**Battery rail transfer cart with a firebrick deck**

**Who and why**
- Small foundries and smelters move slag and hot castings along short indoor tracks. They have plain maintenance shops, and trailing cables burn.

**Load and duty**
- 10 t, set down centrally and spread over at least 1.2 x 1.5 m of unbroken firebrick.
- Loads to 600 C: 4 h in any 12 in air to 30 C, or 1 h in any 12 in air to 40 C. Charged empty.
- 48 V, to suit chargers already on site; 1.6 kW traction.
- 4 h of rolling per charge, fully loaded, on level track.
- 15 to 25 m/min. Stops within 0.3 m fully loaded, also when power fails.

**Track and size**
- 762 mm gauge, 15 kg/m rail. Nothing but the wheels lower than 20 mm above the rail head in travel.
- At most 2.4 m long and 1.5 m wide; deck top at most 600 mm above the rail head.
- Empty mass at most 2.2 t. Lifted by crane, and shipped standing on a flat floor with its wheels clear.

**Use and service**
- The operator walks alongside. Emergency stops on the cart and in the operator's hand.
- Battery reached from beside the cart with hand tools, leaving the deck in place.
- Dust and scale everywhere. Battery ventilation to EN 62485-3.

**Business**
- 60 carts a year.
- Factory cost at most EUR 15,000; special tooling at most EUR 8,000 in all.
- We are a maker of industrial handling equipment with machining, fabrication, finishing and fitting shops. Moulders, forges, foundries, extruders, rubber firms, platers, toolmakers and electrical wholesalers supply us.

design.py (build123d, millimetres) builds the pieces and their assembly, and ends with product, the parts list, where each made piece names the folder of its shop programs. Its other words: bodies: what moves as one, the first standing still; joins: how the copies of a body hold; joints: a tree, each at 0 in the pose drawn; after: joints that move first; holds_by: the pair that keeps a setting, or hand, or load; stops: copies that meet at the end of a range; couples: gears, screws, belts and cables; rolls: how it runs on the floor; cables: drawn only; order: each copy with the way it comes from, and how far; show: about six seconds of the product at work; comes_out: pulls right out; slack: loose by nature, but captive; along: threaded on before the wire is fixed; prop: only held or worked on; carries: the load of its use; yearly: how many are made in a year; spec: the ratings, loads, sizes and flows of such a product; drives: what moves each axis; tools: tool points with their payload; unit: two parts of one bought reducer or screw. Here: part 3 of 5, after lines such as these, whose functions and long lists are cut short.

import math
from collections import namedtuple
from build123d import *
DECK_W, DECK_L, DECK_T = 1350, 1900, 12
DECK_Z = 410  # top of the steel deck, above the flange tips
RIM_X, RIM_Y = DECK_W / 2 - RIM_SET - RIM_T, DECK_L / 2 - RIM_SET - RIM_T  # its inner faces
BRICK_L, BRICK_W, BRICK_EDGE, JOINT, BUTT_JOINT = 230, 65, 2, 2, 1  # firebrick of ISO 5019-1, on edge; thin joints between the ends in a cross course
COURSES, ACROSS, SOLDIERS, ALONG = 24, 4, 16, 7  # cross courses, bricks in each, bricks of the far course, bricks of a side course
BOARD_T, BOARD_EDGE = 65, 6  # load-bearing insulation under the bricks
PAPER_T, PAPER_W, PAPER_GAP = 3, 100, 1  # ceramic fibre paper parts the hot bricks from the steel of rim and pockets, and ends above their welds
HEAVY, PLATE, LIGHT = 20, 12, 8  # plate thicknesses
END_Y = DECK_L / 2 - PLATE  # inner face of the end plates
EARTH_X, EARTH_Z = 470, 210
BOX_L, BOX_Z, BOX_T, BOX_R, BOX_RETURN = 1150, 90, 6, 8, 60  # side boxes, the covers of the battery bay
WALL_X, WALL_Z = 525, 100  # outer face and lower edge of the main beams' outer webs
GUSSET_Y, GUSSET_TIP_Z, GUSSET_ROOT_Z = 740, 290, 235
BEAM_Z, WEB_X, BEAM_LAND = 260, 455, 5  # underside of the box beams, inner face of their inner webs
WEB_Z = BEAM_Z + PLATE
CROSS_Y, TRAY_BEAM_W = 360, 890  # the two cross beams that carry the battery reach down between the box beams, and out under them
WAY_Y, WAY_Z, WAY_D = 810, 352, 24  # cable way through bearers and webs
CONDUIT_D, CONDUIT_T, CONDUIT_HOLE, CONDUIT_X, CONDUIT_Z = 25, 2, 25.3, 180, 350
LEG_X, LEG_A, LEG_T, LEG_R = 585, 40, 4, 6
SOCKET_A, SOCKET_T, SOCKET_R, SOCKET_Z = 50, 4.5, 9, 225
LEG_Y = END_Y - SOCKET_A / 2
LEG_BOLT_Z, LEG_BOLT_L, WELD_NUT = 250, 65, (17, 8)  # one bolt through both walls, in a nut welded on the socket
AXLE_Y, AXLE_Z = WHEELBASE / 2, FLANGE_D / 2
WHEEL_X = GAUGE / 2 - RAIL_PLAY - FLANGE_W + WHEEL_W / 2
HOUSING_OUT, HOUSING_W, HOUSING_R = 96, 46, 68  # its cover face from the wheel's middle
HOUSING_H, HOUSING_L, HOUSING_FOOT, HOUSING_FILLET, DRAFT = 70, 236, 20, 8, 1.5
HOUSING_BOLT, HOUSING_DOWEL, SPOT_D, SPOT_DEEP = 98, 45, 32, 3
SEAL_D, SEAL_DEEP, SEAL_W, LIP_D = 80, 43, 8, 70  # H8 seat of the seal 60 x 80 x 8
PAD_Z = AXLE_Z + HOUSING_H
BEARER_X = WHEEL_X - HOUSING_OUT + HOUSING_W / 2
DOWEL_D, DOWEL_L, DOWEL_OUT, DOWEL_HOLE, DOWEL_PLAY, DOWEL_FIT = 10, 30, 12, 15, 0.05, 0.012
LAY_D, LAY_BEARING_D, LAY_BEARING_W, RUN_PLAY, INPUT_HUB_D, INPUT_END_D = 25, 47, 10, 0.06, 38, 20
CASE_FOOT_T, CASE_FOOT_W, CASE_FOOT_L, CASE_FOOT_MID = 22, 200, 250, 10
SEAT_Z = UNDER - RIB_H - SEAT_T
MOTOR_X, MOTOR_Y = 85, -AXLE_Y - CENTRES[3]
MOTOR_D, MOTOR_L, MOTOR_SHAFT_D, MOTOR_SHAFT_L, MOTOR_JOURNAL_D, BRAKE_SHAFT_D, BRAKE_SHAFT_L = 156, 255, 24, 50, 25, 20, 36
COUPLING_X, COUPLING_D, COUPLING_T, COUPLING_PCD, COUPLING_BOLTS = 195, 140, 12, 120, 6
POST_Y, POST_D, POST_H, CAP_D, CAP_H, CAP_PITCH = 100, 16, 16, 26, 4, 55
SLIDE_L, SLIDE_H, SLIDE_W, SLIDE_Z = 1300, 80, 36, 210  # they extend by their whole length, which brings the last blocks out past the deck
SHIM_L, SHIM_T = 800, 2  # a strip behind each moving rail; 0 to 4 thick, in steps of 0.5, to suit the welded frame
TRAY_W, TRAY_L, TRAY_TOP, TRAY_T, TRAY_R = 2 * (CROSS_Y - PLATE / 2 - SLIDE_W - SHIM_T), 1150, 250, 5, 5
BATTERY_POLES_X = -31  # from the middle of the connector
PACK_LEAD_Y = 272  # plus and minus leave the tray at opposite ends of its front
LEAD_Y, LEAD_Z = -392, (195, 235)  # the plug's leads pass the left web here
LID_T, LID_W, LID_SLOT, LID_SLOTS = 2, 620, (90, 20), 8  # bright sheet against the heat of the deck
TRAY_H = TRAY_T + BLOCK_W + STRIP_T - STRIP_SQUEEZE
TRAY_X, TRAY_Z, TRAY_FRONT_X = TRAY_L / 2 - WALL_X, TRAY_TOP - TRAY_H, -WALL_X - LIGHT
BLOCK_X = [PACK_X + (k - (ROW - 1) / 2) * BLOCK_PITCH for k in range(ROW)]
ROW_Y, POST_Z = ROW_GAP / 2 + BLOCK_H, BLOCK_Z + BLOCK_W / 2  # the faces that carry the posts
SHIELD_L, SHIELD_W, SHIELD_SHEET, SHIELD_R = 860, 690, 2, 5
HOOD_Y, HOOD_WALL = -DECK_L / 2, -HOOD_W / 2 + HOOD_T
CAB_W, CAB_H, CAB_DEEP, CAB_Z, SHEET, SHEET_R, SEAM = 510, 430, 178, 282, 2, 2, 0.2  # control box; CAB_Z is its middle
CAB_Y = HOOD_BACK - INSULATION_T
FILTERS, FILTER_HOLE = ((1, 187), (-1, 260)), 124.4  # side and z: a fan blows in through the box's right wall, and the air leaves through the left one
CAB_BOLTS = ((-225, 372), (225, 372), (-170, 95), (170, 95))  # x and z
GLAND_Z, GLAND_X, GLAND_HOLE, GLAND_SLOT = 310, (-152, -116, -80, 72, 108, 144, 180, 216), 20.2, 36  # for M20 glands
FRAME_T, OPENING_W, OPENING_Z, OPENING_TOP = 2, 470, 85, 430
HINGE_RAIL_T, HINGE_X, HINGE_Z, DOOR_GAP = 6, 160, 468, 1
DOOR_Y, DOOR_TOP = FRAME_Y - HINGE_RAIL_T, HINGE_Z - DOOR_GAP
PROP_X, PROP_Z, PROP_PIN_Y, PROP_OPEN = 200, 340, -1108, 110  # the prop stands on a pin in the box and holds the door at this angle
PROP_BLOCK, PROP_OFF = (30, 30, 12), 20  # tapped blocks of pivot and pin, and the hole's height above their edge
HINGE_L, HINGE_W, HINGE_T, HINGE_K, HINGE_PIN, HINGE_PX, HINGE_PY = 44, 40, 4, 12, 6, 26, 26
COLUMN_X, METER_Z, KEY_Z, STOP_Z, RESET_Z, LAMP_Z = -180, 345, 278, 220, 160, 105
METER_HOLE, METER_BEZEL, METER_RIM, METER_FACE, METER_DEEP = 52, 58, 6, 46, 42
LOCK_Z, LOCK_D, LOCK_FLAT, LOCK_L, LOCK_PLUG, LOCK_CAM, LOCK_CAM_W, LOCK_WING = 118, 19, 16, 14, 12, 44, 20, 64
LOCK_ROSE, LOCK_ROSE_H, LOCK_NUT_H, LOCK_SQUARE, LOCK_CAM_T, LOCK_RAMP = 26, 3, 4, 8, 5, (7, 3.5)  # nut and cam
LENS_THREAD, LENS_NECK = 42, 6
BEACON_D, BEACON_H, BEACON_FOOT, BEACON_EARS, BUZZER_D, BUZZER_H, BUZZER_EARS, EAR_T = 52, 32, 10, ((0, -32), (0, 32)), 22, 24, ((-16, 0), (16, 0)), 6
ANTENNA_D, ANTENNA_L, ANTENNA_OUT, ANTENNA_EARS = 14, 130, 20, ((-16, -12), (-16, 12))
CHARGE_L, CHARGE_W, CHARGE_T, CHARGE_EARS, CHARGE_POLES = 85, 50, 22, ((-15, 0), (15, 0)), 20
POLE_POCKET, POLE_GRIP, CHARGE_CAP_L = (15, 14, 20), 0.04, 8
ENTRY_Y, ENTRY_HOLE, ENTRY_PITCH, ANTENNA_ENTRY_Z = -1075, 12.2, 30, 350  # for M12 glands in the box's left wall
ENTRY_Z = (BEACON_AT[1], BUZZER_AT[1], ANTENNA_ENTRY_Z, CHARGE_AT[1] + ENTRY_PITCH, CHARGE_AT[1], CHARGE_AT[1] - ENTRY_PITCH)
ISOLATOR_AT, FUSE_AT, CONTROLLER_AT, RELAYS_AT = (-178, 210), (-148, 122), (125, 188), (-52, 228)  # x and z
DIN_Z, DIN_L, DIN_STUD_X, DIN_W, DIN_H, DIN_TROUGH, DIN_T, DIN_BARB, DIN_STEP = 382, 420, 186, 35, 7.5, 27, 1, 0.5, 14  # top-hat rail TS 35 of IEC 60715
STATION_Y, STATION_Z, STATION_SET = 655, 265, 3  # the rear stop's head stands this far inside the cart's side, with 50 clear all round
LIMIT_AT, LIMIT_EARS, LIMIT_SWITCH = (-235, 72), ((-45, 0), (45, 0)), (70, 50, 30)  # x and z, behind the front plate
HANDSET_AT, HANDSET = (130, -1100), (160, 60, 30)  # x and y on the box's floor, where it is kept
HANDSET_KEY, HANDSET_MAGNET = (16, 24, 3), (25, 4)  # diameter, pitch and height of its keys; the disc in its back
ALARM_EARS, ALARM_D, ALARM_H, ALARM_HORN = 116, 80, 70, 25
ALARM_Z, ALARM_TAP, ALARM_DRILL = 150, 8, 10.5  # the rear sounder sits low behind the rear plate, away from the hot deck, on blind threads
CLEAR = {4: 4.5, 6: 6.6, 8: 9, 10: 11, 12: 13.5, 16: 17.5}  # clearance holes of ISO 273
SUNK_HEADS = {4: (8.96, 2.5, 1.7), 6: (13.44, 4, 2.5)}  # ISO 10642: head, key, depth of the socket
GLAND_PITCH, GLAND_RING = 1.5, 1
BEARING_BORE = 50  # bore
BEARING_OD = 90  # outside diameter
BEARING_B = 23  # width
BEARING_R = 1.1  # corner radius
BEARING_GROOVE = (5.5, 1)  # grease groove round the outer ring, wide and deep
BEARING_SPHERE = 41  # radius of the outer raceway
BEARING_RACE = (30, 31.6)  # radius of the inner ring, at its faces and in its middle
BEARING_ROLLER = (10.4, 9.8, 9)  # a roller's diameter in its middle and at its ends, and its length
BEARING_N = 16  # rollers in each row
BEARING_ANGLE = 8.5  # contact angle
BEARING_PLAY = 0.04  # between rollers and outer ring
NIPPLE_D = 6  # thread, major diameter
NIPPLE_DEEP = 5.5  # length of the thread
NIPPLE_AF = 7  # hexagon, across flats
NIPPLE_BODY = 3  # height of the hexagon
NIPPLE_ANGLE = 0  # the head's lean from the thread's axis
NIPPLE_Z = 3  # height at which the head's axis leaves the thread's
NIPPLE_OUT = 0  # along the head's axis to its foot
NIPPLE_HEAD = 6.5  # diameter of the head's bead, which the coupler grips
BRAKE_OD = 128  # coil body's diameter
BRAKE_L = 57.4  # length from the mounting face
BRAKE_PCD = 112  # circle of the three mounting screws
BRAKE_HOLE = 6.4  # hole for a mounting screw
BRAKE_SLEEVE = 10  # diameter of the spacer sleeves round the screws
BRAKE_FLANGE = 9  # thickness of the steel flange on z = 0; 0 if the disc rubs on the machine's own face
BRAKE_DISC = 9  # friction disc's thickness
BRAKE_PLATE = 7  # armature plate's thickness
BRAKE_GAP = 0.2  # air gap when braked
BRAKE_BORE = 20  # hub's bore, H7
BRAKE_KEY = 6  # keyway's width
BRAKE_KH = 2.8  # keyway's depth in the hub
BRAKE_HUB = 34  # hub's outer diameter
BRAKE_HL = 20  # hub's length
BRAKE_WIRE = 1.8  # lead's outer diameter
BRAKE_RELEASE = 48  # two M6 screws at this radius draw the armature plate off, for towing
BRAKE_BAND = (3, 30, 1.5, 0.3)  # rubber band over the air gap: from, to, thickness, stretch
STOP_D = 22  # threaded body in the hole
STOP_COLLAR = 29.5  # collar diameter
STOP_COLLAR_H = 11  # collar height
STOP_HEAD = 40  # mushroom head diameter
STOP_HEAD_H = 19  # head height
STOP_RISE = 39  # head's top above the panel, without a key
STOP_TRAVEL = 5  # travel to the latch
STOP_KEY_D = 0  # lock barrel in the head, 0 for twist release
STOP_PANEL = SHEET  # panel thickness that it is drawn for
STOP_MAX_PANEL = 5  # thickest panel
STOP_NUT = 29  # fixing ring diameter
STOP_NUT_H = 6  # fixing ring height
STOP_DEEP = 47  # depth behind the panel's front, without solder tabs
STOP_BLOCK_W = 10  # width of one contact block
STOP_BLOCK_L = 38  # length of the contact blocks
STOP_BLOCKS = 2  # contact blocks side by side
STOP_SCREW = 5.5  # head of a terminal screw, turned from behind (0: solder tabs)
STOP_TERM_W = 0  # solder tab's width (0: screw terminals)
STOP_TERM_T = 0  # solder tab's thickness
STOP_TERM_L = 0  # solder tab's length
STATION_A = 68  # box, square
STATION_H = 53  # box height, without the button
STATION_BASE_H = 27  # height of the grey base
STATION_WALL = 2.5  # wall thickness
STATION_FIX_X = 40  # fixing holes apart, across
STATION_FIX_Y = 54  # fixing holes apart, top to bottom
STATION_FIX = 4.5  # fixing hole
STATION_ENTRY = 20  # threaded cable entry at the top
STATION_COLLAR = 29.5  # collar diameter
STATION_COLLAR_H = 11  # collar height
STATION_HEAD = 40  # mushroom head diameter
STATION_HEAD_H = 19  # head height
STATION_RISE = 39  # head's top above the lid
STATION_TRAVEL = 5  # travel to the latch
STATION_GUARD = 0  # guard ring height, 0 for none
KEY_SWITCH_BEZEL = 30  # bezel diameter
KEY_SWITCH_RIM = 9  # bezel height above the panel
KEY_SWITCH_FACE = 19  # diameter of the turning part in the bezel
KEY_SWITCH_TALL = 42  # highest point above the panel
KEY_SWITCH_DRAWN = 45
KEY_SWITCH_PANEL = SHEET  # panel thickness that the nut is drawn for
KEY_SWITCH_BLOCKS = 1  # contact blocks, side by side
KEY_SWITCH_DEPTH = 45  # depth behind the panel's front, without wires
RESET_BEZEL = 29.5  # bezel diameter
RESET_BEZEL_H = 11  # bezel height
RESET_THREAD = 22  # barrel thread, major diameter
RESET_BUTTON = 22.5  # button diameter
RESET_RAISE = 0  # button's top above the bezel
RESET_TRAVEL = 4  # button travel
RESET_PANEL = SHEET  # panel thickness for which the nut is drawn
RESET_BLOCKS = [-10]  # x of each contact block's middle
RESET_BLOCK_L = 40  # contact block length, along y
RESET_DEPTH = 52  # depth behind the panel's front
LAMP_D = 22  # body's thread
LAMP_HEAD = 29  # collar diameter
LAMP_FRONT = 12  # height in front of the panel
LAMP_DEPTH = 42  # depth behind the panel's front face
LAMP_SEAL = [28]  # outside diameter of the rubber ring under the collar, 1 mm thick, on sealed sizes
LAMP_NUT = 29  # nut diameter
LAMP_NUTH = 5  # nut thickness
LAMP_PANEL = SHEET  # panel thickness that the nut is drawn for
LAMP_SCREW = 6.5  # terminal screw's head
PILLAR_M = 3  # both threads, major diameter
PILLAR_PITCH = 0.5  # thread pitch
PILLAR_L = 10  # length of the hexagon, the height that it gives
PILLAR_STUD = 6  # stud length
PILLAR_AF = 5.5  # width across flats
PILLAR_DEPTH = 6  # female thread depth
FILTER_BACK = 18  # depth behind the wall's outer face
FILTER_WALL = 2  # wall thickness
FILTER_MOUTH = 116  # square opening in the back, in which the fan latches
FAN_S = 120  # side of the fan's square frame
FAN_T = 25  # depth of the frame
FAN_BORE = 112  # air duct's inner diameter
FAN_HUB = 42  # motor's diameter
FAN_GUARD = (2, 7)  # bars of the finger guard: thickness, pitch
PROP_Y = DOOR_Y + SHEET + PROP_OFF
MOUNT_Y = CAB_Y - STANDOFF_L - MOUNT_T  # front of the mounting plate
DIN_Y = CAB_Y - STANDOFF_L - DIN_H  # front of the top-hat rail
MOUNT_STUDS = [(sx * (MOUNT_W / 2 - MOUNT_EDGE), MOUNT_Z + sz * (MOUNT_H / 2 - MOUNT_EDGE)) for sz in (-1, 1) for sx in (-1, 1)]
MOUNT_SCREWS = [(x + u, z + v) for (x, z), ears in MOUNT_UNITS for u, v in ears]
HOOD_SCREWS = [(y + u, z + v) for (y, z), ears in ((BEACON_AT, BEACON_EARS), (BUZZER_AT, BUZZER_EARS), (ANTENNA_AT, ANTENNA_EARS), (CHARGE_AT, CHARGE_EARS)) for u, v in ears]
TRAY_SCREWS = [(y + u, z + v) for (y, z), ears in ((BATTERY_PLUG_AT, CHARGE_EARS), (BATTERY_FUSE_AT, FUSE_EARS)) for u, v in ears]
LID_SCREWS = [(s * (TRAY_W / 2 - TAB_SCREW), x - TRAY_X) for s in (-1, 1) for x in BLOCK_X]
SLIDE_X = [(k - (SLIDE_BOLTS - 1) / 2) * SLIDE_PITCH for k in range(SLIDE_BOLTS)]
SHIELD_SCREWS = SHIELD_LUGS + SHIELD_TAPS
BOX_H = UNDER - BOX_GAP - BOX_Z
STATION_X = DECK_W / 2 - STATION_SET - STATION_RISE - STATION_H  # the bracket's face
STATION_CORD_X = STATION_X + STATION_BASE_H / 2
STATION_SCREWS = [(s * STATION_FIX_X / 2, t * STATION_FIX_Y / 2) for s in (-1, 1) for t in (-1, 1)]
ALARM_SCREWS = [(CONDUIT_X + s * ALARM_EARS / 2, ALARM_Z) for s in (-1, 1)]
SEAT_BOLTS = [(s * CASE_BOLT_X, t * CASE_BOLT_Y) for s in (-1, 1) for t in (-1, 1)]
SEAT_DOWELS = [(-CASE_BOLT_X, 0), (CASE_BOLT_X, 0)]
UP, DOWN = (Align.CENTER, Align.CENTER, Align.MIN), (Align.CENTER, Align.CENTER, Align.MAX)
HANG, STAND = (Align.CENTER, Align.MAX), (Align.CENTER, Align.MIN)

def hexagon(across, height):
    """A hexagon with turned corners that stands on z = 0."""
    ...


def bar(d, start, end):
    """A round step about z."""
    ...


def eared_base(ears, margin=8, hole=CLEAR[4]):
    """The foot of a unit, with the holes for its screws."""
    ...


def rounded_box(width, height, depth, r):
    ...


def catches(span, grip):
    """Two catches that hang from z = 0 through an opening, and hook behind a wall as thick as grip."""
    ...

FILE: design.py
def make_cabinet_fan():
    t, pitch = FAN_GUARD
    with BuildPart() as fan:  # z = 0 is the filter's back, and it blows toward +z; the blades are not drawn
        add(rounded_box(FAN_S, FAN_S, FAN_T, 3))
        Hole(FAN_BORE / 2)
        with BuildSketch(Plane.XY.offset(FAN_T)):
            for r in range(FAN_BORE // 2 - pitch, FAN_HUB // 2, -pitch):
                Circle(r + t / 2)
                Circle(r - t / 2, mode=Mode.SUBTRACT)
            for turn in (-45, 45):
                Rectangle(FAN_S, 2 * t, rotation=turn)
        extrude(amount=-t)
        add(bar(FAN_HUB, t, FAN_T))
        add(catches(FILTER_MOUTH, FILTER_WALL))
    return fan.part


# ==== Bought: door fittings. z = 0 is the door's face.
def make_hinge_leaf(side):
    with BuildPart() as leaf:  # side 1 is the upper leaf, which carries the pin
        with BuildSketch():
            with Locations((0, side * HINGE_L / 4)):
                RectangleRounded(HINGE_W, HINGE_L / 2, 3)
        extrude(amount=HINGE_T)
        with Locations(Location((0, 0, HINGE_K / 2), (0, 90, 0))):
            add(bar(HINGE_K + 1, -HINGE_W, HINGE_W), mode=Mode.SUBTRACT)
        with BuildSketch(Plane.YZ.offset(side * SEAM)):
            with Locations((0, HINGE_K / 2)):
                Circle(HINGE_K / 2)
            with Locations((side * HINGE_K / 3, 0)):
                Rectangle(2 * HINGE_K / 3, HINGE_T, align=STAND)
        extrude(amount=side * (HINGE_W / 2 - SEAM))
        with Locations(Location((0, 0, HINGE_K / 2), (0, 90, 0))):
            add(bar(HINGE_PIN, 2 - HINGE_W / 2, SEAM), mode=Mode.ADD if side > 0 else Mode.SUBTRACT)
        with Locations((-HINGE_PY / 2, side * HINGE_PX / 2, HINGE_T), (HINGE_PY / 2, side * HINGE_PX / 2, HINGE_T)):
            CounterSinkHole(CLEAR[4] / 2, SUNK_HEADS[4][0] / 2, counter_sink_angle=90)
    return leaf.part


def make_lock_body():
    with BuildPart() as body:
        with BuildSketch():
            Circle(LOCK_D / 2)
            Rectangle(LOCK_FLAT, LOCK_D, mode=Mode.INTERSECT)
        extrude(amount=-LOCK_L)
        Cylinder(LOCK_ROSE / 2, LOCK_ROSE_H, align=UP)
        chamfer(body.edges().group_by(Axis.Z)[-1], 1)
        Hole((LOCK_PLUG + RUN_PLAY) / 2)
    return body.part


def make_lock_nut():
    with BuildPart() as nut:
        with Locations((0, 0, -SHEET - LOCK_NUT_H)):
            add(hexagon(LOCK_D + 3, LOCK_NUT_H))
        Hole(LOCK_D / 2)
    return nut.part


def make_lock_wing():
    with BuildPart() as wing:
        add(bar(LOCK_PLUG, -LOCK_L, LOCK_ROSE_H))
        with Locations((0, 0, LOCK_ROSE_H)):
            Cylinder(LOCK_D / 2, 5, align=UP)
            add(rounded_box(LOCK_WING, 10, 16, 4))
        with Locations((0, 0, -LOCK_L)):
            Box(LOCK_SQUARE, LOCK_SQUARE, LOCK_CAM_T, align=DOWN)
    return wing.part


def make_lock_cam():
    grip, crank = HINGE_RAIL_T + FRAME_T, LOCK_CAM / 2
    with BuildPart() as cam:  # cranked forward to the back of the frame
        with BuildSketch(Plane.YZ):
            top = [(LOCK_CAM_W / 2, -LOCK_L), (4 - crank, -LOCK_L), (-3 - crank, -grip), (-LOCK_CAM, -grip)]
            Polygon(*top, *[(y, z - LOCK_CAM_T) for y, z in top[::-1]], align=None)
        extrude(amount=LOCK_CAM_W / 2, both=True)
        with BuildSketch(Plane.XZ.offset(crank + 6)):  # ramps that draw the door onto its gasket
            Polygon((LOCK_CAM_W / 2, -grip), (LOCK_CAM_W / 2 - LOCK_RAMP[0], -grip), (LOCK_CAM_W / 2, -grip - LOCK_RAMP[1]), align=None)
            mirror(about=Plane.YZ)
        extrude(amount=crank, mode=Mode.SUBTRACT)
        Box(LOCK_SQUARE, LOCK_SQUARE, 4 * LOCK_L, mode=Mode.SUBTRACT)
    return cam.part


def make_meter():
    with BuildPart() as meter:
        Cylinder(METER_BEZEL / 2, METER_RIM, align=UP)
        fillet(meter.edges().group_by(Axis.Z)[-1], 2)
        Cylinder(METER_HOLE / 2, METER_DEEP, align=DOWN)
        add(bar(METER_FACE, METER_RIM - 2, METER_RIM), mode=Mode.SUBTRACT)
    return meter.part


def make_meter_face():
    with BuildPart() as face:
        add(bar(METER_FACE, METER_RIM - 2, METER_RIM - 0.5))
        with BuildSketch(Plane.XY.offset(METER_RIM - 0.5)):  # the ten bars of its scale
            with GridLocations(3, 0, 10, 1):
                Rectangle(2, 8, align=STAND)
        extrude(amount=-0.5, mode=Mode.SUBTRACT)
    return face.part


def make_meter_ring():
    with BuildPart() as ring:
        add(bar(METER_BEZEL + 4, -SHEET - 10, -SHEET))
        with PolarLocations(METER_BEZEL / 2 + 3, 12):
            Hole(2.5)
        Hole(METER_HOLE / 2)
    return ring.part


# ==== Bought: signal units. Each stands on z = 0.
def make_beacon_base():
    with BuildPart() as base:
        add(eared_base(BEACON_EARS, 6))
        Cylinder(BEACON_D / 2, BEACON_FOOT, align=UP)
        add(bar(LENS_THREAD, BEACON_FOOT - LENS_NECK - 1, BEACON_FOOT), mode=Mode.SUBTRACT)
    return base.part


def make_beacon_lens():
    with BuildPart() as lens:
        add(bar(BEACON_D - 2, BEACON_FOOT, BEACON_H))
        fillet(lens.edges().group_by(Axis.Z)[-1], 12)
        add(bar(LENS_THREAD, BEACON_FOOT - LENS_NECK, BEACON_FOOT))
    return lens.part


def make_buzzer():
    with BuildPart() as buzzer:
        add(eared_base(BUZZER_EARS, 5))
        Cylinder(BUZZER_D / 2, BUZZER_H, align=UP)
        fillet(buzzer.edges().group_by(Axis.Z)[-1], 2)
        with Locations((0, 0, BUZZER_H)):
            Hole(2, 3)
    return buzzer.part


def make_antenna():
    with BuildPart() as antenna:
        with Locations(Location((0, 0, ANTENNA_OUT), (90, 0, 0))):
            add(bar(ANTENNA_D, -ANTENNA_L / 2, ANTENNA_L / 2))
        fillet(antenna.edges().filter_by(GeomType.CIRCLE), 5)
        add(eared_base(ANTENNA_EARS, 6))
        Cylinder(ANTENNA_D / 2 - 1, ANTENNA_OUT, align=UP)
    return antenna.part


def poles(grow):
    """Section of the two poles, on the connector's mouth."""
    with BuildSketch(mode=Mode.PRIVATE) as section:
        with Locations((-CHARGE_POLES / 2, CHARGE_T / 2), (CHARGE_POLES / 2, CHARGE_T / 2)):
            RectangleRounded(POLE_POCKET[0] + grow, POLE_POCKET[1] + grow, 2)
    return section.sketch


def make_charging_cap():
    with BuildPart() as plug:  # drawn as it sits in the connector
        with Locations((-(CHARGE_L + CHARGE_CAP_L) / 2, 0, 1)):
            add(rounded_box(CHARGE_CAP_L, CHARGE_W, CHARGE_T - 1, 3))
        with BuildSketch(Plane.YZ.offset(-CHARGE_L / 2)):
            add(poles(POLE_GRIP))
        extrude(amount=POLE_POCKET[2] - 1)
    return plug.part


def make_power_connector():
    with BuildPart() as connector:  # two poles side by side; the plug goes in at -x
        add(rounded_box(CHARGE_L, CHARGE_W, CHARGE_T, 3))
        with BuildSketch(Plane.YZ.offset(-CHARGE_L / 2)):
            add(poles(0))
        extrude(amount=POLE_POCKET[2], mode=Mode.SUBTRACT)
        with Locations(*[(x, y, CHARGE_T) for x, y in CHARGE_EARS]):
            CounterBoreHole(CLEAR[4] / 2, 4.5, CHARGE_T - EAR_T)
    return connector.part


def battery_poles(grow):
    """Section of the two poles, on the face of the battery's connector."""
    with BuildSketch(mode=Mode.PRIVATE) as section:
        with Locations((BATTERY_POLES_X, -CHARGE_POLES / 2), (BATTERY_POLES_X, CHARGE_POLES / 2)):
            RectangleRounded(POLE_POCKET[0] + grow, POLE_POCKET[1] + grow, 2)
    return section.sketch


def make_battery_connector():
    with BuildPart() as connector:  # two poles side by side, in its face
        add(rounded_box(CHARGE_L, CHARGE_W, CHARGE_T, 3))
        with BuildSketch(Plane.XY.offset(CHARGE_T)):
            add(battery_poles(0))
        extrude(amount=-POLE_POCKET[2], mode=Mode.SUBTRACT)
        with Locations(*[(x, y, CHARGE_T) for x, y in CHARGE_EARS]):
            CounterBoreHole(CLEAR[4] / 2, 4.5, CHARGE_T - EAR_T)
    return connector.part


def make_battery_plug():
    with BuildPart() as plug:  # angled: it pulls straight out of the bay, and its leads leave at -x
        add(rounded_box(CHARGE_L, CHARGE_W, CHARGE_T, 3))
        with BuildSketch():
            add(battery_poles(POLE_GRIP))
        extrude(amount=1 - POLE_POCKET[2])
    return plug.part


def make_sounder():
    with BuildPart() as sounder:
        add(eared_base([(-ALARM_EARS / 2, 0), (ALARM_EARS / 2, 0)], 10, CLEAR[6]))
        Cylinder(ALARM_D / 2, ALARM_H, align=UP)
        with Locations((0, 0, ALARM_H)):
            Cone(ALARM_D / 8, ALARM_D / 2 - 3, ALARM_HORN, align=DOWN, mode=Mode.SUBTRACT)
    return sounder.part


def make_limit_switch():
    with BuildPart() as switch:  # looks down at a magnet near each end of the track
        add(eared_base(LIMIT_EARS, 10, CLEAR[6]))
        add(rounded_box(*LIMIT_SWITCH, 4))
    return switch.part


def make_handset():
    d, pitch, height = HANDSET_KEY
    with BuildPart() as handset:  # stop, start, forward, back, fast and horn, drawn with the case
        add(rounded_box(*HANDSET, 9))
        with Locations((0, 0, HANDSET[2])):
            with GridLocations(pitch, 0, 6, 1):
                Cylinder(d / 2, height, align=UP)
        Cylinder(HANDSET_MAGNET[0] / 2 + 0.1, HANDSET_MAGNET[1], align=UP, mode=Mode.SUBTRACT)
    return handset.part


def make_handset_magnet():
    return bar(HANDSET_MAGNET[0], 0, HANDSET_MAGNET[1])


# ==== Bought: catalogue units
def make_bearing_outer_ring():
    wide, deep = BEARING_GROOVE
    with BuildPart() as ring:  # about its middle
        Cylinder(BEARING_OD / 2, BEARING_B)
        fillet(ring.edges().filter_by(GeomType.CIRCLE), BEARING_R)
        Sphere(BEARING_SPHERE, mode=Mode.SUBTRACT)
        with BuildSketch(Plane.XZ):
            with Locations((BEARING_OD / 2, 0)):
                Rectangle(2 * deep, wide)
        revolve(axis=Axis.Z, mode=Mode.SUBTRACT)
        with PolarLocations(BEARING_SPHERE, 3):  # the grease goes in between the two rows
            Cylinder(wide / 4, BEARING_B / 2, rotation=(0, 90, 0), mode=Mode.SUBTRACT)
    return ring.part


def make_bearing_inner_ring():
    (middle, end, length), (face, crest), half = BEARING_ROLLER, BEARING_RACE, BEARING_B / 2
    with BuildPart(mode=Mode.PRIVATE) as roller:
        with BuildSketch(Plane.XZ):
            with BuildLine():
                Polyline((end / 2, -length / 2), (0, -length / 2), (0, length / 2), (end / 2, length / 2))
                ThreePointArc((end / 2, length / 2), (middle / 2, 0), (end / 2, -length / 2))
            make_face()
        revolve(axis=Axis.Z)
    with BuildPart() as ring:  # with its two rows of rollers
        with BuildSketch(Plane.XZ) as section:
            Polygon((BEARING_BORE / 2, -half), (face, -half), (crest, 0), (face, half), (BEARING_BORE / 2, half), align=None)
            fillet(section.vertices().group_by(Axis.X)[0], BEARING_R)
        revolve(axis=Axis.Z)
        with Locations(*[Rot(0, 0, 180 * k / BEARING_N) * Rot(0, (-1) ** k * BEARING_ANGLE, 0) * Pos(BEARING_SPHERE - BEARING_PLAY - middle / 2, 0) for k in range(2 * BEARING_N)]):
            add(roller.part)
    return ring.part


def make_grease_nipple():
    lean = math.radians(NIPPLE_ANGLE)
    along = (math.sin(lean), 0, math.cos(lean))
    with BuildPart() as nipple:
        Cylinder(NIPPLE_D / 2, NIPPLE_DEEP, align=(Align.CENTER, Align.CENTER, Align.MAX))
        chamfer(nipple.edges().group_by(Axis.Z)[0], 0.6)
        with BuildSketch():
            RegularPolygon(NIPPLE_AF / 2, 6, major_radius=False, rotation=30)  # a flat faces +x
        extrude(amount=NIPPLE_BODY)
        with BuildSketch(Plane(origin=(0, 0, NIPPLE_Z), x_dir=(along[2], 0, -along[0]), z_dir=(0, -1, 0))):  # half the head
            f = NIPPLE_OUT
            Polygon((0, 0), (3, 0), (3, f), (2.45, f + 1.4), (2.45, f + 2.8), (NIPPLE_HEAD / 2, f + 3.8), (NIPPLE_HEAD / 2, f + 4.9), (1.6, f + 7.5), (0, f + 7.5), align=None)
        revolve(axis=Axis((0, 0, NIPPLE_Z), along))
        with Locations(Plane(origin=(0, 0, NIPPLE_Z), x_dir=(along[2], 0, -along[0]), z_dir=along).offset(NIPPLE_OUT + 7.5)):
            Cylinder(1, 1, mode=Mode.SUBTRACT)
            with Locations((0, 0, -0.9)):
                Sphere(0.9)  # the ball that closes it
        with Locations((0, 0, -NIPPLE_DEEP)):
            Cylinder(1.25, NIPPLE_DEEP + NIPPLE_Z, align=(Align.CENTER, Align.CENTER, Align.MIN), mode=Mode.SUBTRACT)
    return nipple.part


def brake_bars(d, low, high):
    """Upright round bars where the three screws pass."""
    with BuildPart() as bars:
        with Locations(*[(BRAKE_PCD / 2 * math.cos(math.radians(a)), BRAKE_PCD / 2 * math.sin(math.radians(a)), (low + high) / 2) for a in (90, 210, 330)]):
            Cylinder(d / 2, high - low)
    return bars.part


def make_brake_body():
    low = BRAKE_FLANGE + BRAKE_DISC + BRAKE_PLATE + BRAKE_GAP
    with BuildPart() as body:
        with Locations((0, 0, (low + BRAKE_L) / 2)):
            Cylinder(BRAKE_OD / 2, BRAKE_L - low)
        chamfer(body.edges().group_by(Axis.Z)[-1], 0.01 * BRAKE_OD)
        with Locations((0, 0, BRAKE_L)):
            Cylinder(BRAKE_PCD * 0.36, 1.6, mode=Mode.SUBTRACT)  # shallow recess on the back
        add(brake_bars(BRAKE_SLEEVE, 0, low + 1))
        if BRAKE_FLANGE:
            with Locations((0, 0, BRAKE_FLANGE / 2)):
                Cylinder(BRAKE_OD / 2, BRAKE_FLANGE)
        with Locations((0, 0, BRAKE_L / 2)):
            Cylinder(BRAKE_HUB / 2 + 0.5, BRAKE_L, mode=Mode.SUBTRACT)
        add(brake_bars(BRAKE_HOLE, 0, BRAKE_L), mode=Mode.SUBTRACT)
        with Locations((-BRAKE_RELEASE, 0, low), (BRAKE_RELEASE, 0, low)):
            Cylinder(CLEAR[6] / 2, BRAKE_L, align=UP, mode=Mode.SUBTRACT)
        with Locations((0, -BRAKE_OD / 2, low + 0.3 * (BRAKE_L - low))):
            Box(2 * BRAKE_WIRE + 1, 6, BRAKE_WIRE + 1, mode=Mode.SUBTRACT)  # where the leads come out
    return body.part


def make_brake_plate():
    low = BRAKE_FLANGE + BRAKE_DISC
    with BuildPart() as plate:
        with Locations((0, 0, low + BRAKE_PLATE / 2)):
            Cylinder(BRAKE_OD / 2 - 0.5, BRAKE_PLATE)
            Cylinder(BRAKE_HUB / 2 + 0.5, BRAKE_PLATE, mode=Mode.SUBTRACT)
        add(brake_bars(BRAKE_SLEEVE + 0.4, low, low + BRAKE_PLATE), mode=Mode.SUBTRACT)  # it slides on the sleeves
        with GridLocations(2 * BRAKE_RELEASE, 0, 2, 1):
            Hole(6 / 2)  # tapped M6
    return plate.part


def make_brake_rotor():
    with BuildPart() as rotor:
        with Locations((0, 0, BRAKE_FLANGE + BRAKE_DISC / 2)):
            Cylinder((BRAKE_PCD - BRAKE_SLEEVE) / 2 - 1, BRAKE_DISC)
        with Locations((0, 0, BRAKE_FLANGE + BRAKE_HL / 2)):
            Cylinder(BRAKE_HUB / 2, BRAKE_HL)
            Cylinder(BRAKE_BORE / 2, BRAKE_HL, mode=Mode.SUBTRACT)
            Box(BRAKE_KEY, BRAKE_BORE / 2 + BRAKE_KH, BRAKE_HL, align=(Align.CENTER, Align.MIN, Align.CENTER), mode=Mode.SUBTRACT)
    return rotor.part


def make_brake_band():
    start, end, t, stretch = BRAKE_BAND
    with BuildPart() as band:  # keeps dust and scale off the linings
        add(bar(BRAKE_OD + 2 * t, start, end))
        Hole(BRAKE_OD / 2 - stretch)
    return band.part


def make_brake_leads():
    low = BRAKE_FLANGE + BRAKE_DISC + BRAKE_PLATE + BRAKE_GAP
    with BuildPart() as leads:
        with Locations(*[Location((x, -BRAKE_OD / 2 - 6, low + 0.3 * (BRAKE_L - low)), (90, 0, 0)) for x in (-0.55 * BRAKE_WIRE, 0.55 * BRAKE_WIRE)]):
            Cylinder(BRAKE_WIRE / 2, 17.5)
    return leads.part


def make_stop_body():
    with BuildPart() as body:
        Cylinder(STOP_COLLAR / 2, STOP_COLLAR_H, align=(Align.CENTER, Align.CENTER, Align.MIN))
        fillet(body.edges().group_by(Axis.Z)[-1], 1.2)
        Cylinder(STOP_D / 2, STOP_MAX_PANEL + STOP_NUT_H + 2, rotation=(180, 0, 0), align=(Align.CENTER, Align.CENTER, Align.MIN))
        with Locations((0, 0, STOP_COLLAR_H)):
            Cylinder(0.41 * STOP_D + 0.15, 2 * STOP_TRAVEL + 2, mode=Mode.SUBTRACT)  # the head's stem slides here
    return body.part


def make_stop_head():
    with BuildPart() as head:
        with Locations((0, 0, STOP_RISE - STOP_HEAD_H / 2)):
            Cylinder(STOP_HEAD / 2, STOP_HEAD_H)
        fillet(head.edges().group_by(Axis.Z)[-1], 0.5 * STOP_HEAD_H)
        fillet(head.edges().group_by(Axis.Z)[0], 1.5)
        with Locations((0, 0, STOP_COLLAR_H - 0.8)):
            Cylinder(0.41 * STOP_D, STOP_RISE - STOP_COLLAR_H - 2, align=(Align.CENTER, Align.CENTER, Align.MIN))
        if STOP_KEY_D:
            with Locations((0, 0, STOP_RISE - 1)):
                Cylinder(STOP_KEY_D / 2, 5, align=(Align.CENTER, Align.CENTER, Align.MIN))
            with Locations((0, 0, STOP_RISE + 4)):
                Box(2, 0.55 * STOP_KEY_D, 6, mode=Mode.SUBTRACT)  # keyway
        else:
            with BuildSketch(Plane.XY.offset(STOP_RISE)):  # arrows that show the way to turn
                for a in (0, 120, 240):
                    SlotArc(CenterArc((0, 0), 0.19 * STOP_HEAD, a, 60), 0.035 * STOP_HEAD)
                    with Locations(Location((0.19 * STOP_HEAD * math.cos(math.radians(a)), 0.19 * STOP_HEAD * math.sin(math.radians(a)), 0), (0, 0, a + 30))):
                        RegularPolygon(0.07 * STOP_HEAD, 3)
            extrude(amount=-0.7, mode=Mode.SUBTRACT)
    return head.part


def make_stop_nut():
    with BuildPart() as nut:
        with Locations((0, 0, -STOP_PANEL - STOP_NUT_H / 2)):
            Cylinder(STOP_NUT / 2, STOP_NUT_H)
            with PolarLocations(STOP_NUT / 2, 12):
                Cylinder(0.05 * STOP_NUT, STOP_NUT_H, mode=Mode.SUBTRACT)
            Cylinder(STOP_D / 2, STOP_NUT_H, mode=Mode.SUBTRACT)
    return nut.part


def make_stop_contacts():
    top = -STOP_MAX_PANEL - STOP_NUT_H - 2
    with BuildPart() as contacts:
        with Locations((0, 0, top - 3)):
            Box(STOP_COLLAR, STOP_COLLAR, 6)  # coupling on the body's end
        fillet(contacts.edges().filter_by(Axis.Z), 2)
        with Locations((0, 0, (top - 6 - STOP_DEEP) / 2)):
            with GridLocations(STOP_BLOCK_W, 0, STOP_BLOCKS, 1):
                Box(STOP_BLOCK_W - 0.3, STOP_BLOCK_L, STOP_DEEP + top - 6)
        if STOP_SCREW:
            with GridLocations(STOP_BLOCK_W, STOP_BLOCK_L, STOP_BLOCKS, 2):
                with Locations((0, 0, 8 - STOP_DEEP)):
                    Box(4.5, 12, 4.5, mode=Mode.SUBTRACT)  # the wire goes in at the block's end
            with GridLocations(STOP_BLOCK_W, STOP_BLOCK_L - 10, STOP_BLOCKS, 2):
                with Locations((0, 0, -STOP_DEEP)):
                    Cylinder(STOP_SCREW / 2 + 0.5, 6, mode=Mode.SUBTRACT)
                with Locations((0, 0, 2.2 - STOP_DEEP)):
                    Cylinder(STOP_SCREW / 2, 2.4)  # terminal screw, sunk
                with Locations((0, 0, 1 - STOP_DEEP)):
                    Box(STOP_SCREW, 1, 1.6, mode=Mode.SUBTRACT)
        else:
            with Locations((0, 0, -STOP_DEEP - STOP_TERM_L / 2)):
                with GridLocations(STOP_BLOCK_W, STOP_BLOCK_L - 1.6 * STOP_TERM_W, STOP_BLOCKS, 2):
                    Box(STOP_TERM_W, STOP_TERM_T, STOP_TERM_L)
    return contacts.part


def make_station_base():
    with BuildPart() as base:
        with BuildSketch():
            RectangleRounded(STATION_A, STATION_A, 5)
        extrude(amount=STATION_BASE_H)
        with BuildSketch(Plane.XY.offset(STATION_WALL)):
            RectangleRounded(STATION_A - 2 * STATION_WALL, STATION_A - 2 * STATION_WALL, 5 - STATION_WALL / 2)
        extrude(amount=STATION_BASE_H, mode=Mode.SUBTRACT)
        with GridLocations(STATION_FIX_X, STATION_FIX_Y, 2, 2):
            Cylinder(STATION_FIX / 2, 4 * STATION_WALL, mode=Mode.SUBTRACT)
        with Locations(Location((0, STATION_A / 2, STATION_BASE_H / 2), (90, 0, 0))):
            Cylinder(STATION_ENTRY / 2, 4 * STATION_WALL, mode=Mode.SUBTRACT)
    return base.part


def make_station_lid():
    with BuildPart() as lid:
        with BuildSketch(Plane.XY.offset(STATION_BASE_H)):
            RectangleRounded(STATION_A, STATION_A, 5)
        extrude(amount=STATION_H - STATION_BASE_H)
        fillet(lid.edges().group_by(Axis.Z)[-1], 2)
        with BuildSketch(Plane.XY.offset(STATION_BASE_H)):
            RectangleRounded(STATION_A - 2 * STATION_WALL, STATION_A - 2 * STATION_WALL, 5 - STATION_WALL / 2)
        extrude(amount=STATION_H - STATION_BASE_H - STATION_WALL, mode=Mode.SUBTRACT)
        if STATION_GUARD:  # ring with two gaps for the fingers that turn the head
            with Locations((0, 0, STATION_H - 0.5)):
                Cylinder(STATION_HEAD / 2 + 12, STATION_GUARD + 0.5, align=(Align.CENTER, Align.CENTER, Align.MIN))
            with Locations((0, 0, STATION_H)):
                Cylinder(STATION_HEAD / 2 + 9, STATION_GUARD, align=(Align.CENTER, Align.CENTER, Align.MIN), mode=Mode.SUBTRACT)
            with Locations((0, 0, STATION_H + 0.65 * STATION_GUARD)):
                Box(2 * STATION_A, 0.8 * STATION_HEAD, STATION_GUARD, mode=Mode.SUBTRACT)
        with Locations((0, 0, STATION_H)):
            Cylinder(11.1, 4 * STATION_WALL, mode=Mode.SUBTRACT)
            with GridLocations(STATION_A - 13, STATION_A - 13, 2, 2):  # sunk lid screws
                Cylinder(3, 3, mode=Mode.SUBTRACT)
    return lid.part


def make_station_collar():
    with BuildPart() as collar:
        with Locations((0, 0, STATION_H)):
            Cylinder(STATION_COLLAR / 2, STATION_COLLAR_H, align=(Align.CENTER, Align.CENTER, Align.MIN))
        fillet(collar.edges().group_by(Axis.Z)[-1], 1.2)
        with Locations((0, 0, STATION_H - 10)):
            Cylinder(11, 10, align=(Align.CENTER, Align.CENTER, Align.MIN))
        with Locations((0, 0, STATION_H - 9)):  # fixing ring under the lid
            Cylinder(14.5, 9 - STATION_WALL, align=(Align.CENTER, Align.CENTER, Align.MIN))
        with Locations((0, 0, STATION_H + STATION_COLLAR_H)):
            Cylinder(9.15, 2 * STATION_TRAVEL + 2, mode=Mode.SUBTRACT)
    return collar.part


def make_station_head():
    top = STATION_H + STATION_RISE
    with BuildPart() as head:
        with Locations((0, 0, top - STATION_HEAD_H / 2)):
            Cylinder(STATION_HEAD / 2, STATION_HEAD_H)
        fillet(head.edges().group_by(Axis.Z)[-1], 0.5 * STATION_HEAD_H)
        fillet(head.edges().group_by(Axis.Z)[0], 1.5)
        with Locations((0, 0, STATION_H + STATION_COLLAR_H - 0.8)):
            Cylinder(9, STATION_RISE - STATION_COLLAR_H - 2, align=(Align.CENTER, Align.CENTER, Align.MIN))
        with BuildSketch(Plane.XY.offset(top)):  # arrows that show the way to turn
            for a in (0, 120, 240):
                SlotArc(CenterArc((0, 0), 0.19 * STATION_HEAD, a, 60), 0.035 * STATION_HEAD)
                with Locations(Location((0.19 * STATION_HEAD * math.cos(math.radians(a)), 0.19 * STATION_HEAD * math.sin(math.radians(a)), 0), (0, 0, a + 30))):
                    RegularPolygon(0.07 * STATION_HEAD, 3)
        extrude(amount=-0.7, mode=Mode.SUBTRACT)
    return head.part


def make_key_switch_head():
    with BuildPart() as head:
        with Locations((0, 0, KEY_SWITCH_RIM / 2)):
            Cylinder(KEY_SWITCH_BEZEL / 2, KEY_SWITCH_RIM)
        chamfer(head.edges().group_by(Axis.Z)[-1], 1.5)
        with Locations((0, 0, -8)):
            Cylinder(11, 16)  # M22 barrel through the panel
        with Locations((0, 11.5, -0.4 * KEY_SWITCH_PANEL)):
            Box(3, 2.4, 0.8 * KEY_SWITCH_PANEL)  # lug that sits in the hole's notch
        with Locations((0, 0, KEY_SWITCH_RIM / 2 + 1)):
            Cylinder(KEY_SWITCH_FACE / 2 + 0.15, KEY_SWITCH_RIM - 2, mode=Mode.SUBTRACT)  # pocket for the turning part
        with Locations((0, 0, -9)):
            Cylinder(8, 14, mode=Mode.SUBTRACT)
    return head.part


def make_key_switch_nut():
    with BuildPart() as nut:
        with Locations((0, 0, -KEY_SWITCH_PANEL - 2.5)):
            Cylinder(14.3, 5)
            Cylinder(11, 5, mode=Mode.SUBTRACT)
            with PolarLocations(14.6, 12):
                Cylinder(1.2, 5, mode=Mode.SUBTRACT)  # grips for the ring spanner
    return nut.part


def make_key_switch_lock():
    with BuildPart() as lock:
        with Locations((0, 0, KEY_SWITCH_RIM / 2 + 1.75)):
            Cylinder(KEY_SWITCH_FACE / 2, KEY_SWITCH_RIM - 0.5)
        chamfer(lock.edges().group_by(Axis.Z)[-1], 0.6)
        with Locations((0, 0, (KEY_SWITCH_RIM + KEY_SWITCH_TALL) / 2 - 6)):
            Box(2, 8, KEY_SWITCH_TALL - KEY_SWITCH_RIM - 12)  # the key's blade
        with BuildSketch(Plane.YZ):
            with Locations((0, KEY_SWITCH_TALL - 10)):
                RectangleRounded(24, 20, 7)
            with Locations((0, KEY_SWITCH_TALL - 5)):
                Circle(2.5, mode=Mode.SUBTRACT)  # for a key ring
        extrude(amount=1, both=True)
    return lock.part.rotate(Axis.Z, KEY_SWITCH_DRAWN)


def make_key_switch_contacts():
    deep = KEY_SWITCH_DEPTH - 20
    with BuildPart() as block:
        with Locations((0, 0, -16)):
            Box(30, 34, 8)  # carrier, clamped on the barrel
        with Locations((0, 0, -14)):
            Cylinder(11.05, 4, mode=Mode.SUBTRACT)
        with Locations((0, 0, -20 - deep / 2)):
            with GridLocations(20, 1, KEY_SWITCH_BLOCKS, 1):
                Box(9.8, 40, deep)
        with Locations((0, 0, -KEY_SWITCH_DEPTH)):
            with GridLocations(20, 30, KEY_SWITCH_BLOCKS, 2):
                Cylinder(3.3, 8, mode=Mode.SUBTRACT)
        with Locations((0, 0, -KEY_SWITCH_DEPTH + 3)):
            with GridLocations(20, 30, KEY_SWITCH_BLOCKS, 2):
                Cylinder(2.9, 2)  # terminal screws
                with Locations((0, 0, -1)):
                    Box(5, 0.8, 1.2, mode=Mode.SUBTRACT)
        with Locations((0, 0, -KEY_SWITCH_DEPTH + 8)):
            with GridLocations(20, 40, KEY_SWITCH_BLOCKS, 2):
                Box(5, 8, 4, mode=Mode.SUBTRACT)  # wire entries
    return block.part


def make_reset_barrel():
    with BuildPart() as barrel:
        with Locations((0, 0, RESET_BEZEL_H / 2)):
            Cylinder(RESET_BEZEL / 2, RESET_BEZEL_H)
        chamfer(barrel.edges().sort_by(Axis.Z)[-1], 2.2)
        with Locations((0, 0, -9)):
            Cylinder(RESET_THREAD / 2, 18)
        with Locations((0, 0, 1)):
            Cylinder(RESET_BUTTON / 2 + 0.15, 20, align=(Align.CENTER, Align.CENTER, Align.MIN), mode=Mode.SUBTRACT)
        with Locations((0, RESET_THREAD / 2, -0.8)):
            Box(3, 2.4, 1.6)  # key for the notch in the panel
    return barrel.part


def make_reset_button():
    with BuildPart() as button:
        with Locations((0, 0, 1.2 + RESET_TRAVEL)):
            Cylinder(RESET_BUTTON / 2, RESET_BEZEL_H + RESET_RAISE - 1.2 - RESET_TRAVEL, align=(Align.CENTER, Align.CENTER, Align.MIN))
        fillet(button.edges().sort_by(Axis.Z)[-1], 0.8)
    return button.part


def make_reset_nut():
    with BuildPart() as nut:
        with BuildSketch(Plane.XY.offset(-RESET_PANEL)):
            Circle(14)
            with PolarLocations(14, 12):
                Circle(1, mode=Mode.SUBTRACT)  # grips for the ring spanner
            Circle(RESET_THREAD / 2 + 0.05, mode=Mode.SUBTRACT)
        extrude(amount=-5)
    return nut.part


def make_reset_blocks():
    with BuildPart() as blocks:
        with BuildSketch(Plane.XY.offset(-14)):
            RectangleRounded(30, RESET_BLOCK_L, 2)  # collar that clips on the barrel
        extrude(amount=-10)
        with Locations((0, 0, -14)):
            Cylinder(RESET_THREAD / 2 + 0.05, 8, mode=Mode.SUBTRACT)
        with Locations(*[(x, 0, -12 - RESET_DEPTH / 2) for x in RESET_BLOCKS]):
            Box(9.6, RESET_BLOCK_L - 2, RESET_DEPTH - 24)
        with Locations(*[(x, s * (RESET_BLOCK_L / 2 - 6), -RESET_DEPTH) for x in RESET_BLOCKS for s in (-1, 1)]):
            Cylinder(3.3, 8, mode=Mode.SUBTRACT)  # terminal screws
        with Locations(*[(x, s * (RESET_BLOCK_L / 2 - 6), -RESET_DEPTH + 3) for x in RESET_BLOCKS for s in (-1, 1)]):
            Cylinder(2.8, 2.4)
            Box(6, 0.8, 1.2, align=(Align.CENTER, Align.CENTER, Align.MAX), mode=Mode.SUBTRACT)
    return blocks.part


def make_lamp_body():
    with BuildPart() as body:
        Cylinder(LAMP_HEAD / 2, 0.25 * LAMP_FRONT, align=(Align.CENTER, Align.CENTER, Align.MIN))
        Cylinder(LAMP_D / 2, LAMP_DEPTH, align=(Align.CENTER, Align.CENTER, Align.MAX))
        for ring in LAMP_SEAL:  # the rubber ring, drawn with the body
            with BuildSketch():
                Circle(LAMP_HEAD / 2 + 1)
                Circle(ring / 2, mode=Mode.SUBTRACT)
            extrude(amount=1, mode=Mode.SUBTRACT)
        with Locations((-LAMP_D / 2 - 1, 0, -LAMP_DEPTH), (LAMP_D / 2 + 1, 0, -LAMP_DEPTH)):  # a bay for each terminal, with a wall between
            Box(LAMP_D, 0.62 * LAMP_D, 9, align=(Align.CENTER, Align.CENTER, Align.MIN), mode=Mode.SUBTRACT)
    return body.part


def make_lamp_lens():
    with BuildPart() as lens:
        with Locations((0, 0, 0.25 * LAMP_FRONT)):
            Cylinder(LAMP_HEAD / 2 - 1, 0.75 * LAMP_FRONT, align=(Align.CENTER, Align.CENTER, Align.MIN))
        fillet(lens.edges().group_by(Axis.Z)[-1], 0.3 * LAMP_FRONT)
    return lens.part


def make_lamp_nut():
    with BuildPart() as nut:
        with Locations((0, 0, -LAMP_PANEL)):
            Cylinder(LAMP_NUT / 2, LAMP_NUTH, align=(Align.CENTER, Align.CENTER, Align.MAX))
            Cylinder(LAMP_D / 2 + 0.05, LAMP_NUTH, align=(Align.CENTER, Align.CENTER, Align.MAX), mode=Mode.SUBTRACT)
        with Locations((0, 0, -LAMP_PANEL - LAMP_NUTH / 2)):
            with PolarLocations(LAMP_NUT / 2 + 0.5, 12):  # finger grips
                Cylinder(1.5, LAMP_NUTH, mode=Mode.SUBTRACT)
    return nut.part


def make_lamp_terminals():
    with BuildPart() as screws:
        with Locations((-LAMP_D / 4 - 0.5, 0, 9 - LAMP_DEPTH), (LAMP_D / 4 + 0.5, 0, 9 - LAMP_DEPTH)):
            Box(LAMP_SCREW, 0.55 * LAMP_D, 1, align=(Align.CENTER, Align.CENTER, Align.MAX))  # clamping plate
            Cylinder(LAMP_SCREW / 2, 4, align=(Align.CENTER, Align.CENTER, Align.MAX))
        with Locations((-LAMP_D / 4 - 0.5, 0, 5 - LAMP_DEPTH), (LAMP_D / 4 + 0.5, 0, 5 - LAMP_DEPTH)):
            Box(LAMP_SCREW, 0.8, 2.4, mode=Mode.SUBTRACT)
    return screws.part


def gland_hexagon(s, z, h):
    with BuildPart() as hexagon:
        with Locations((0, 0, z)):
            Cylinder(0.578 * s, h, align=(Align.CENTER, Align.CENTER, Align.MIN))
        chamfer(hexagon.faces().sort_by(Axis.Z)[-1].edges(), 0.05 * s)
        with BuildSketch(Plane.XY.offset(z)):
            RegularPolygon(s / 2, 6, major_radius=False)
        extrude(amount=h, mode=Mode.INTERSECT)
    return hexagon.part

def make_gland_body(size):
    r, top, end = size.d / 2, 0.66 * size.height, GLAND_RING - size.thread
    with BuildPart() as body:
        add(gland_hexagon(size.spanner, GLAND_RING, size.hexagon - GLAND_RING))
        with BuildSketch(Plane.XZ):  # entry thread below, neck for the dome nut above
            Polygon((0, end), (r - 0.7, end), (r, end + 0.7), (r, GLAND_RING + 0.5), (size.neck / 2, GLAND_RING + 0.5), (size.neck / 2, top), (0, top), align=None)
        revolve(axis=Axis.Z)
        with BuildSketch(Plane.XZ):  # cable bore, and the pocket of the seal
            Polygon((0, -size.thread - 1), (size.cable / 2 + 0.4, -size.thread - 1), (size.cable / 2 + 0.4, size.hexagon), (size.seal / 2, size.hexagon), (size.seal / 2, top + 1), (0, top + 1), align=None)
        revolve(axis=Axis.Z, mode=Mode.SUBTRACT)
    return body.part


def make_gland_seal(size):
    bore, outside = size.cable / 2, size.seal / 2 - 0.05
    with BuildPart() as seal:
        with BuildSketch(Plane.XZ):
            Polygon((bore, size.hexagon), (outside, size.hexagon), (outside, 0.7 * size.height), (bore + 0.6, 0.93 * size.height), (bore, 0.93 * size.height), align=None)
        revolve(axis=Axis.Z)
        with BuildSketch():  # the sealing ring under the hexagon
            Circle(size.spanner / 2)
            Circle(size.d / 2 + 0.1, mode=Mode.SUBTRACT)
        extrude(amount=GLAND_RING)
    return seal.part


def make_gland_dome_nut(size):
    low, mouth, top = size.hexagon + 1, size.cable / 2 + 0.7, size.height
    with BuildPart() as nut:
        add(gland_hexagon(size.spanner, low, 0.64 * top - low))
        with BuildSketch(Plane.XZ):  # the rounded dome
            with BuildLine():
                Polyline((0, low), (0.48 * size.spanner, low), (0.48 * size.spanner, 0.7 * top))
                RadiusArc((0.48 * size.spanner, 0.7 * top), (mouth + 0.5, top), -0.42 * size.spanner)
                Polyline((mouth + 0.5, top), (0, top), (0, low))
            make_face()
        revolve(axis=Axis.Z)
        with BuildSketch(Plane.XZ):  # thread, then the cone that squeezes the seal
            Polygon((0, low - 1), (size.neck / 2 + 0.05, low - 1), (size.neck / 2 + 0.05, 0.67 * top), (size.seal / 2, 0.7 * top + 0.1), (mouth, 0.93 * top), (mouth, top + 1), (0, top + 1), align=None)
        revolve(axis=Axis.Z, mode=Mode.SUBTRACT)
    return nut.part


def make_gland_locknut(size):
    with BuildPart() as nut:
        add(gland_hexagon(size.nut_spanner, SHEET, size.nut), rotation=(180, 0, 0))
        Cylinder(size.d / 2 + 0.05, 4 * size.height, mode=Mode.SUBTRACT)
    return nut.part


def make_board_pillar():
    up, down = (Align.CENTER, Align.CENTER, Align.MIN), (Align.CENTER, Align.CENTER, Align.MAX)
    with BuildPart() as standoff:
        Cylinder(0.59 * PILLAR_AF, PILLAR_L, align=up)
        chamfer(standoff.edges().filter_by(GeomType.CIRCLE), 0.08 * PILLAR_AF)  # turned ends, which cut the hexagon's corners
        with BuildSketch():
            RegularPolygon(PILLAR_AF / 2, 6, major_radius=False, rotation=30)
        extrude(amount=PILLAR_L, mode=Mode.INTERSECT)
        with Locations((0, 0, PILLAR_L)):
            Cylinder(PILLAR_M / 2, PILLAR_DEPTH, align=down, mode=Mode.SUBTRACT)  # female thread, at its major diameter
        Cylinder(PILLAR_M / 2 - 0.65 * PILLAR_PITCH, 1.5 * PILLAR_PITCH, align=down)  # undercut
        with Locations((0, 0, -1.5 * PILLAR_PITCH)):
            Cylinder(PILLAR_M / 2, PILLAR_STUD - 1.5 * PILLAR_PITCH, align=down)  # stud
        chamfer(standoff.edges().group_by(Axis.Z)[0], 0.6 * PILLAR_PITCH)
    return standoff.part


# ==== Places
SIDES = (-1, 1)
CORNERS = [(sx, sy) for sy in SIDES for sx in SIDES]
TURNS = (Rot(0, 0, 180), Location())  # the left side is the right one turned about
FLIP = Rot(180, 0, 0)


def frame(origin, x_dir, z_dir):
    return Plane(origin, x_dir, z_dir).location


def across(x, y, z=0):
    """A place that faces the front, with y up."""
    return frame((x, y, z), (1, 0, 0), (0, -1, 0))


def along(x, y=0, z=0):
    """A place that faces +x, with y up."""
    return frame((x, y, z), (0, 1, 0), (1, 0, 0))


def axle(x, y, side):
    """A place on a shaft that runs across the track, with x up."""
    return frame((x, y, AXLE_Z), (0, 0, 1), (side, 0, 0))


def key_seat(d, key, z):
    return frame((d / 2 - key[3], 0, z), (0, 0, 1), (1, 0, 0))


def on_door(x, z):
    return across(x, DOOR_Y, z)


def on_plate(at):
    return across(at[0], MOUNT_Y, at[1])


def on_tray(y, z):
    """A place on the tray's front, which faces -x."""
    return along(TRAY_FRONT_X, y, z) * FLIP


def each(places, shift):
    return [at * shift for at in places]


def put(piece, places):
    return [at * piece for at in places]


WHEELS = [axle(sx * WHEEL_X, sy * AXLE_Y, sx) for sx, sy in CORNERS]
HOUSINGS = [axle(sx * (WHEEL_X + t * HOUSING_OUT), sy * AXLE_Y, -sx * t) for sx, sy in CORNERS for t in SIDES]  # inboard, then outboard
HOUSING_SEALS = each(HOUSINGS, Pos(0, 0, SEAL_DEEP - SEAL_W))  # the lips face the wheel: they keep dirt out and let old grease pass, and go on over a fitting cone
OPEN = (0, 2)  # the housings that the drive shafts leave
PADS = [frame((sx * (WHEEL_X + t * (HOUSING_OUT - HOUSING_W / 2)), sy * AXLE_Y, PAD_Z), (0, 1, 0), (0, 0, -1)) for sx, sy in CORNERS for t in SIDES]
HOUSING_WASHERS = [pad * Pos(s * HOUSING_BOLT, 0, HOUSING_FOOT) for pad in PADS for s in SIDES]
SEAT = frame((0, -AXLE_Y - CASE_FOOT_MID, SEAT_Z), (1, 0, 0), (0, 0, -1))
SEAT_WASHERS = [SEAT * Pos(x, y, CASE_FOOT_T) for x, y in SEAT_BOLTS]
DOWELS = [pad * Pos(s * HOUSING_DOWEL, 0, DOWEL_OUT) * FLIP for pad in PADS for s in SIDES] + [SEAT * Pos(x, y, DOWEL_L - DOWEL_OUT) * FLIP for x, y in SEAT_DOWELS]
REDUCER, MOTOR = axle(0, -AXLE_Y, 1), axle(MOTOR_X, MOTOR_Y, 1)
BRAKE = MOTOR * Pos(0, 0, MOTOR_L) * Rot(0, 0, 90)
COUPLINGS = [axle(s * COUPLING_X, -AXLE_Y, s * t) for s in SIDES for t in SIDES]  # the reducer's half, then the wheel's
LEGS = [Pos(sx * LEG_X, sy * LEG_Y) for sx, sy in CORNERS]
LEG_NUTS = [frame((sx * (LEG_X + SOCKET_A / 2), sy * LEG_Y, LEG_BOLT_Z), (0, 0, 1), (sx, 0, 0)) for sx, sy in CORNERS]
SHIELD = Pos(0, 0, WEB_Z - SHIELD_SHEET)
TRAY = Pos(TRAY_X, 0, TRAY_Z) * Rot(0, 0, -90)
SLIDES = [frame((0, s * (CROSS_Y - PLATE / 2), SLIDE_Z), (1, 0, 0), (0, -s, 0)) for s in SIDES]
BEAM_WASHERS = [at * Pos(x, 0, -PLATE) * FLIP for at in SLIDES for x in SLIDE_X]
WALL_WASHERS = [at * Pos(x, 0, SLIDE_W + SHIM_T + TRAY_T) for at in SLIDES for x in SLIDE_X[1:-1]]
BOOTS = [frame((x + end * POST_Y, s * ROW_Y, POST_Z), (end, 0, 0), (0, s, 0)) for s in SIDES for x in BLOCK_X for end in SIDES]
SIDE_BOXES = each(TURNS[::-1], along(-DECK_W / 2, 0, BOX_Z + BOX_H / 2))
CAB_WASHERS = [across(x, CAB_Y - SHEET, z) for x, z in CAB_BOLTS]
STATION = along(STATION_X, STATION_Y, STATION_Z)
GLANDS = [across(x, CAB_Y - SHEET, GLAND_Z) for x in GLAND_X]  # domes inward, where a split socket reaches them; the locknuts are drawn up on the bench
GLANDS += [Pos(STATION_CORD_X, STATION_Y, STATION_Z + STATION_A / 2) * Rot(0, 0, 90)]
ENTRIES = [along(SHEET - CAB_W / 2, ENTRY_Y, z) for z in ENTRY_Z]  # domes inward, so that the leads have room to bend
INLET, OUTLET = [frame((s * CAB_W / 2, CAB_Y - CAB_DEEP / 2, z), (0, s, 0), (s, 0, 0)) for s, z in FILTERS]
FAN = INLET * Pos(0, 0, -FILTER_BACK) * FLIP
ALARM = across(CONDUIT_X, END_Y, ALARM_Z)
EARTH = across(EARTH_X, -DECK_L / 2, EARTH_Z)
LIMIT = across(LIMIT_AT[0], -END_Y, LIMIT_AT[1]) * FLIP
STOWED = Pos(*HANDSET_AT, CAB_Z - CAB_H / 2 + SHEET)
DOOR = frame((0, DOOR_Y, 0), (-1, 0, 0), (0, 1, 0))
HINGES = [on_door(s * HINGE_X, HINGE_Z) for s in SIDES]
LOCK, METER, KEY_SWITCH, STOP, RESET, LAMP = on_door(0, LOCK_Z), *[on_door(COLUMN_X, z) for z in (METER_Z, KEY_Z, STOP_Z, RESET_Z, LAMP_Z)]
RELAYS = on_plate(RELAYS_AT) * Pos(0, 0, PILLAR_L)
PANEL_SCREWS = [on_plate(at) for at in MOUNT_STUDS] + [across(s * DIN_STUD_X, DIN_Y + DIN_H - DIN_T, DIN_Z) for s in SIDES] + [across(x, END_Y - EAR_T, z) for x, z in ALARM_SCREWS] + [EARTH]
PANEL_SCREWS += [LIMIT * Pos(x, y, EAR_T) for x, y in LIMIT_EARS] + [SHIELD * Pos(x, y) * FLIP for x, y in SHIELD_SCREWS]
UNIT_SCREWS = [on_plate(at) * Pos(0, 0, EAR_T) for at in MOUNT_SCREWS] + [along(HOOD_WALL + EAR_T, y, z) for y, z in HOOD_SCREWS] + [STATION * Pos(x, y, STATION_WALL) for x, y in STATION_SCREWS]
UNIT_SCREWS += [on_tray(*at) * Pos(0, 0, EAR_T) for at in TRAY_SCREWS] + [TRAY * Pos(x, y, TRAY_H + LID_T) for x, y in LID_SCREWS]
WAY_BUSHES = [along(x, y, WAY_Z) * FLIP for x, y in ((BEARER_X - HEAVY / 2, -WAY_Y), (BEARER_X - HEAVY / 2, WAY_Y), (WEB_X, WAY_Y))] + [along(WALL_X, WAY_Y, WAY_Z)]
WAY_BUSHES += [along(-WALL_X, LEAD_Y, z) * FLIP for z in LEAD_Z] + [on_tray(s * PACK_LEAD_Y, POST_Z) for s in SIDES] + [across(STATION_CORD_X, GUSSET_Y + LIGHT / 2, WAY_Z) * FLIP]
PIVOT = frame((PROP_X, PROP_Y, PROP_Z), (0, 0, -1), (1, 0, 0))
PIN = frame((CAB_W / 2 - SHEET - PROP_BLOCK[2], PROP_PIN_Y, PROP_Z), (0, 0, 1), (-1, 0, 0))

BRICK_Z, LONG, WIDE = DECK_Z + BOARD_T, BRICK_L + JOINT, BRICK_W + JOINT
COURSE_X = [(k - (ACROSS - 1) / 2) * (BRICK_L + BUTT_JOINT) for k in range(ACROSS)]
FIRST_Y, SOLDIER_Y = RIM_Y - PAPER_T - BRICK_W / 2, RIM_Y - PAPER_T - BRICK_L / 2
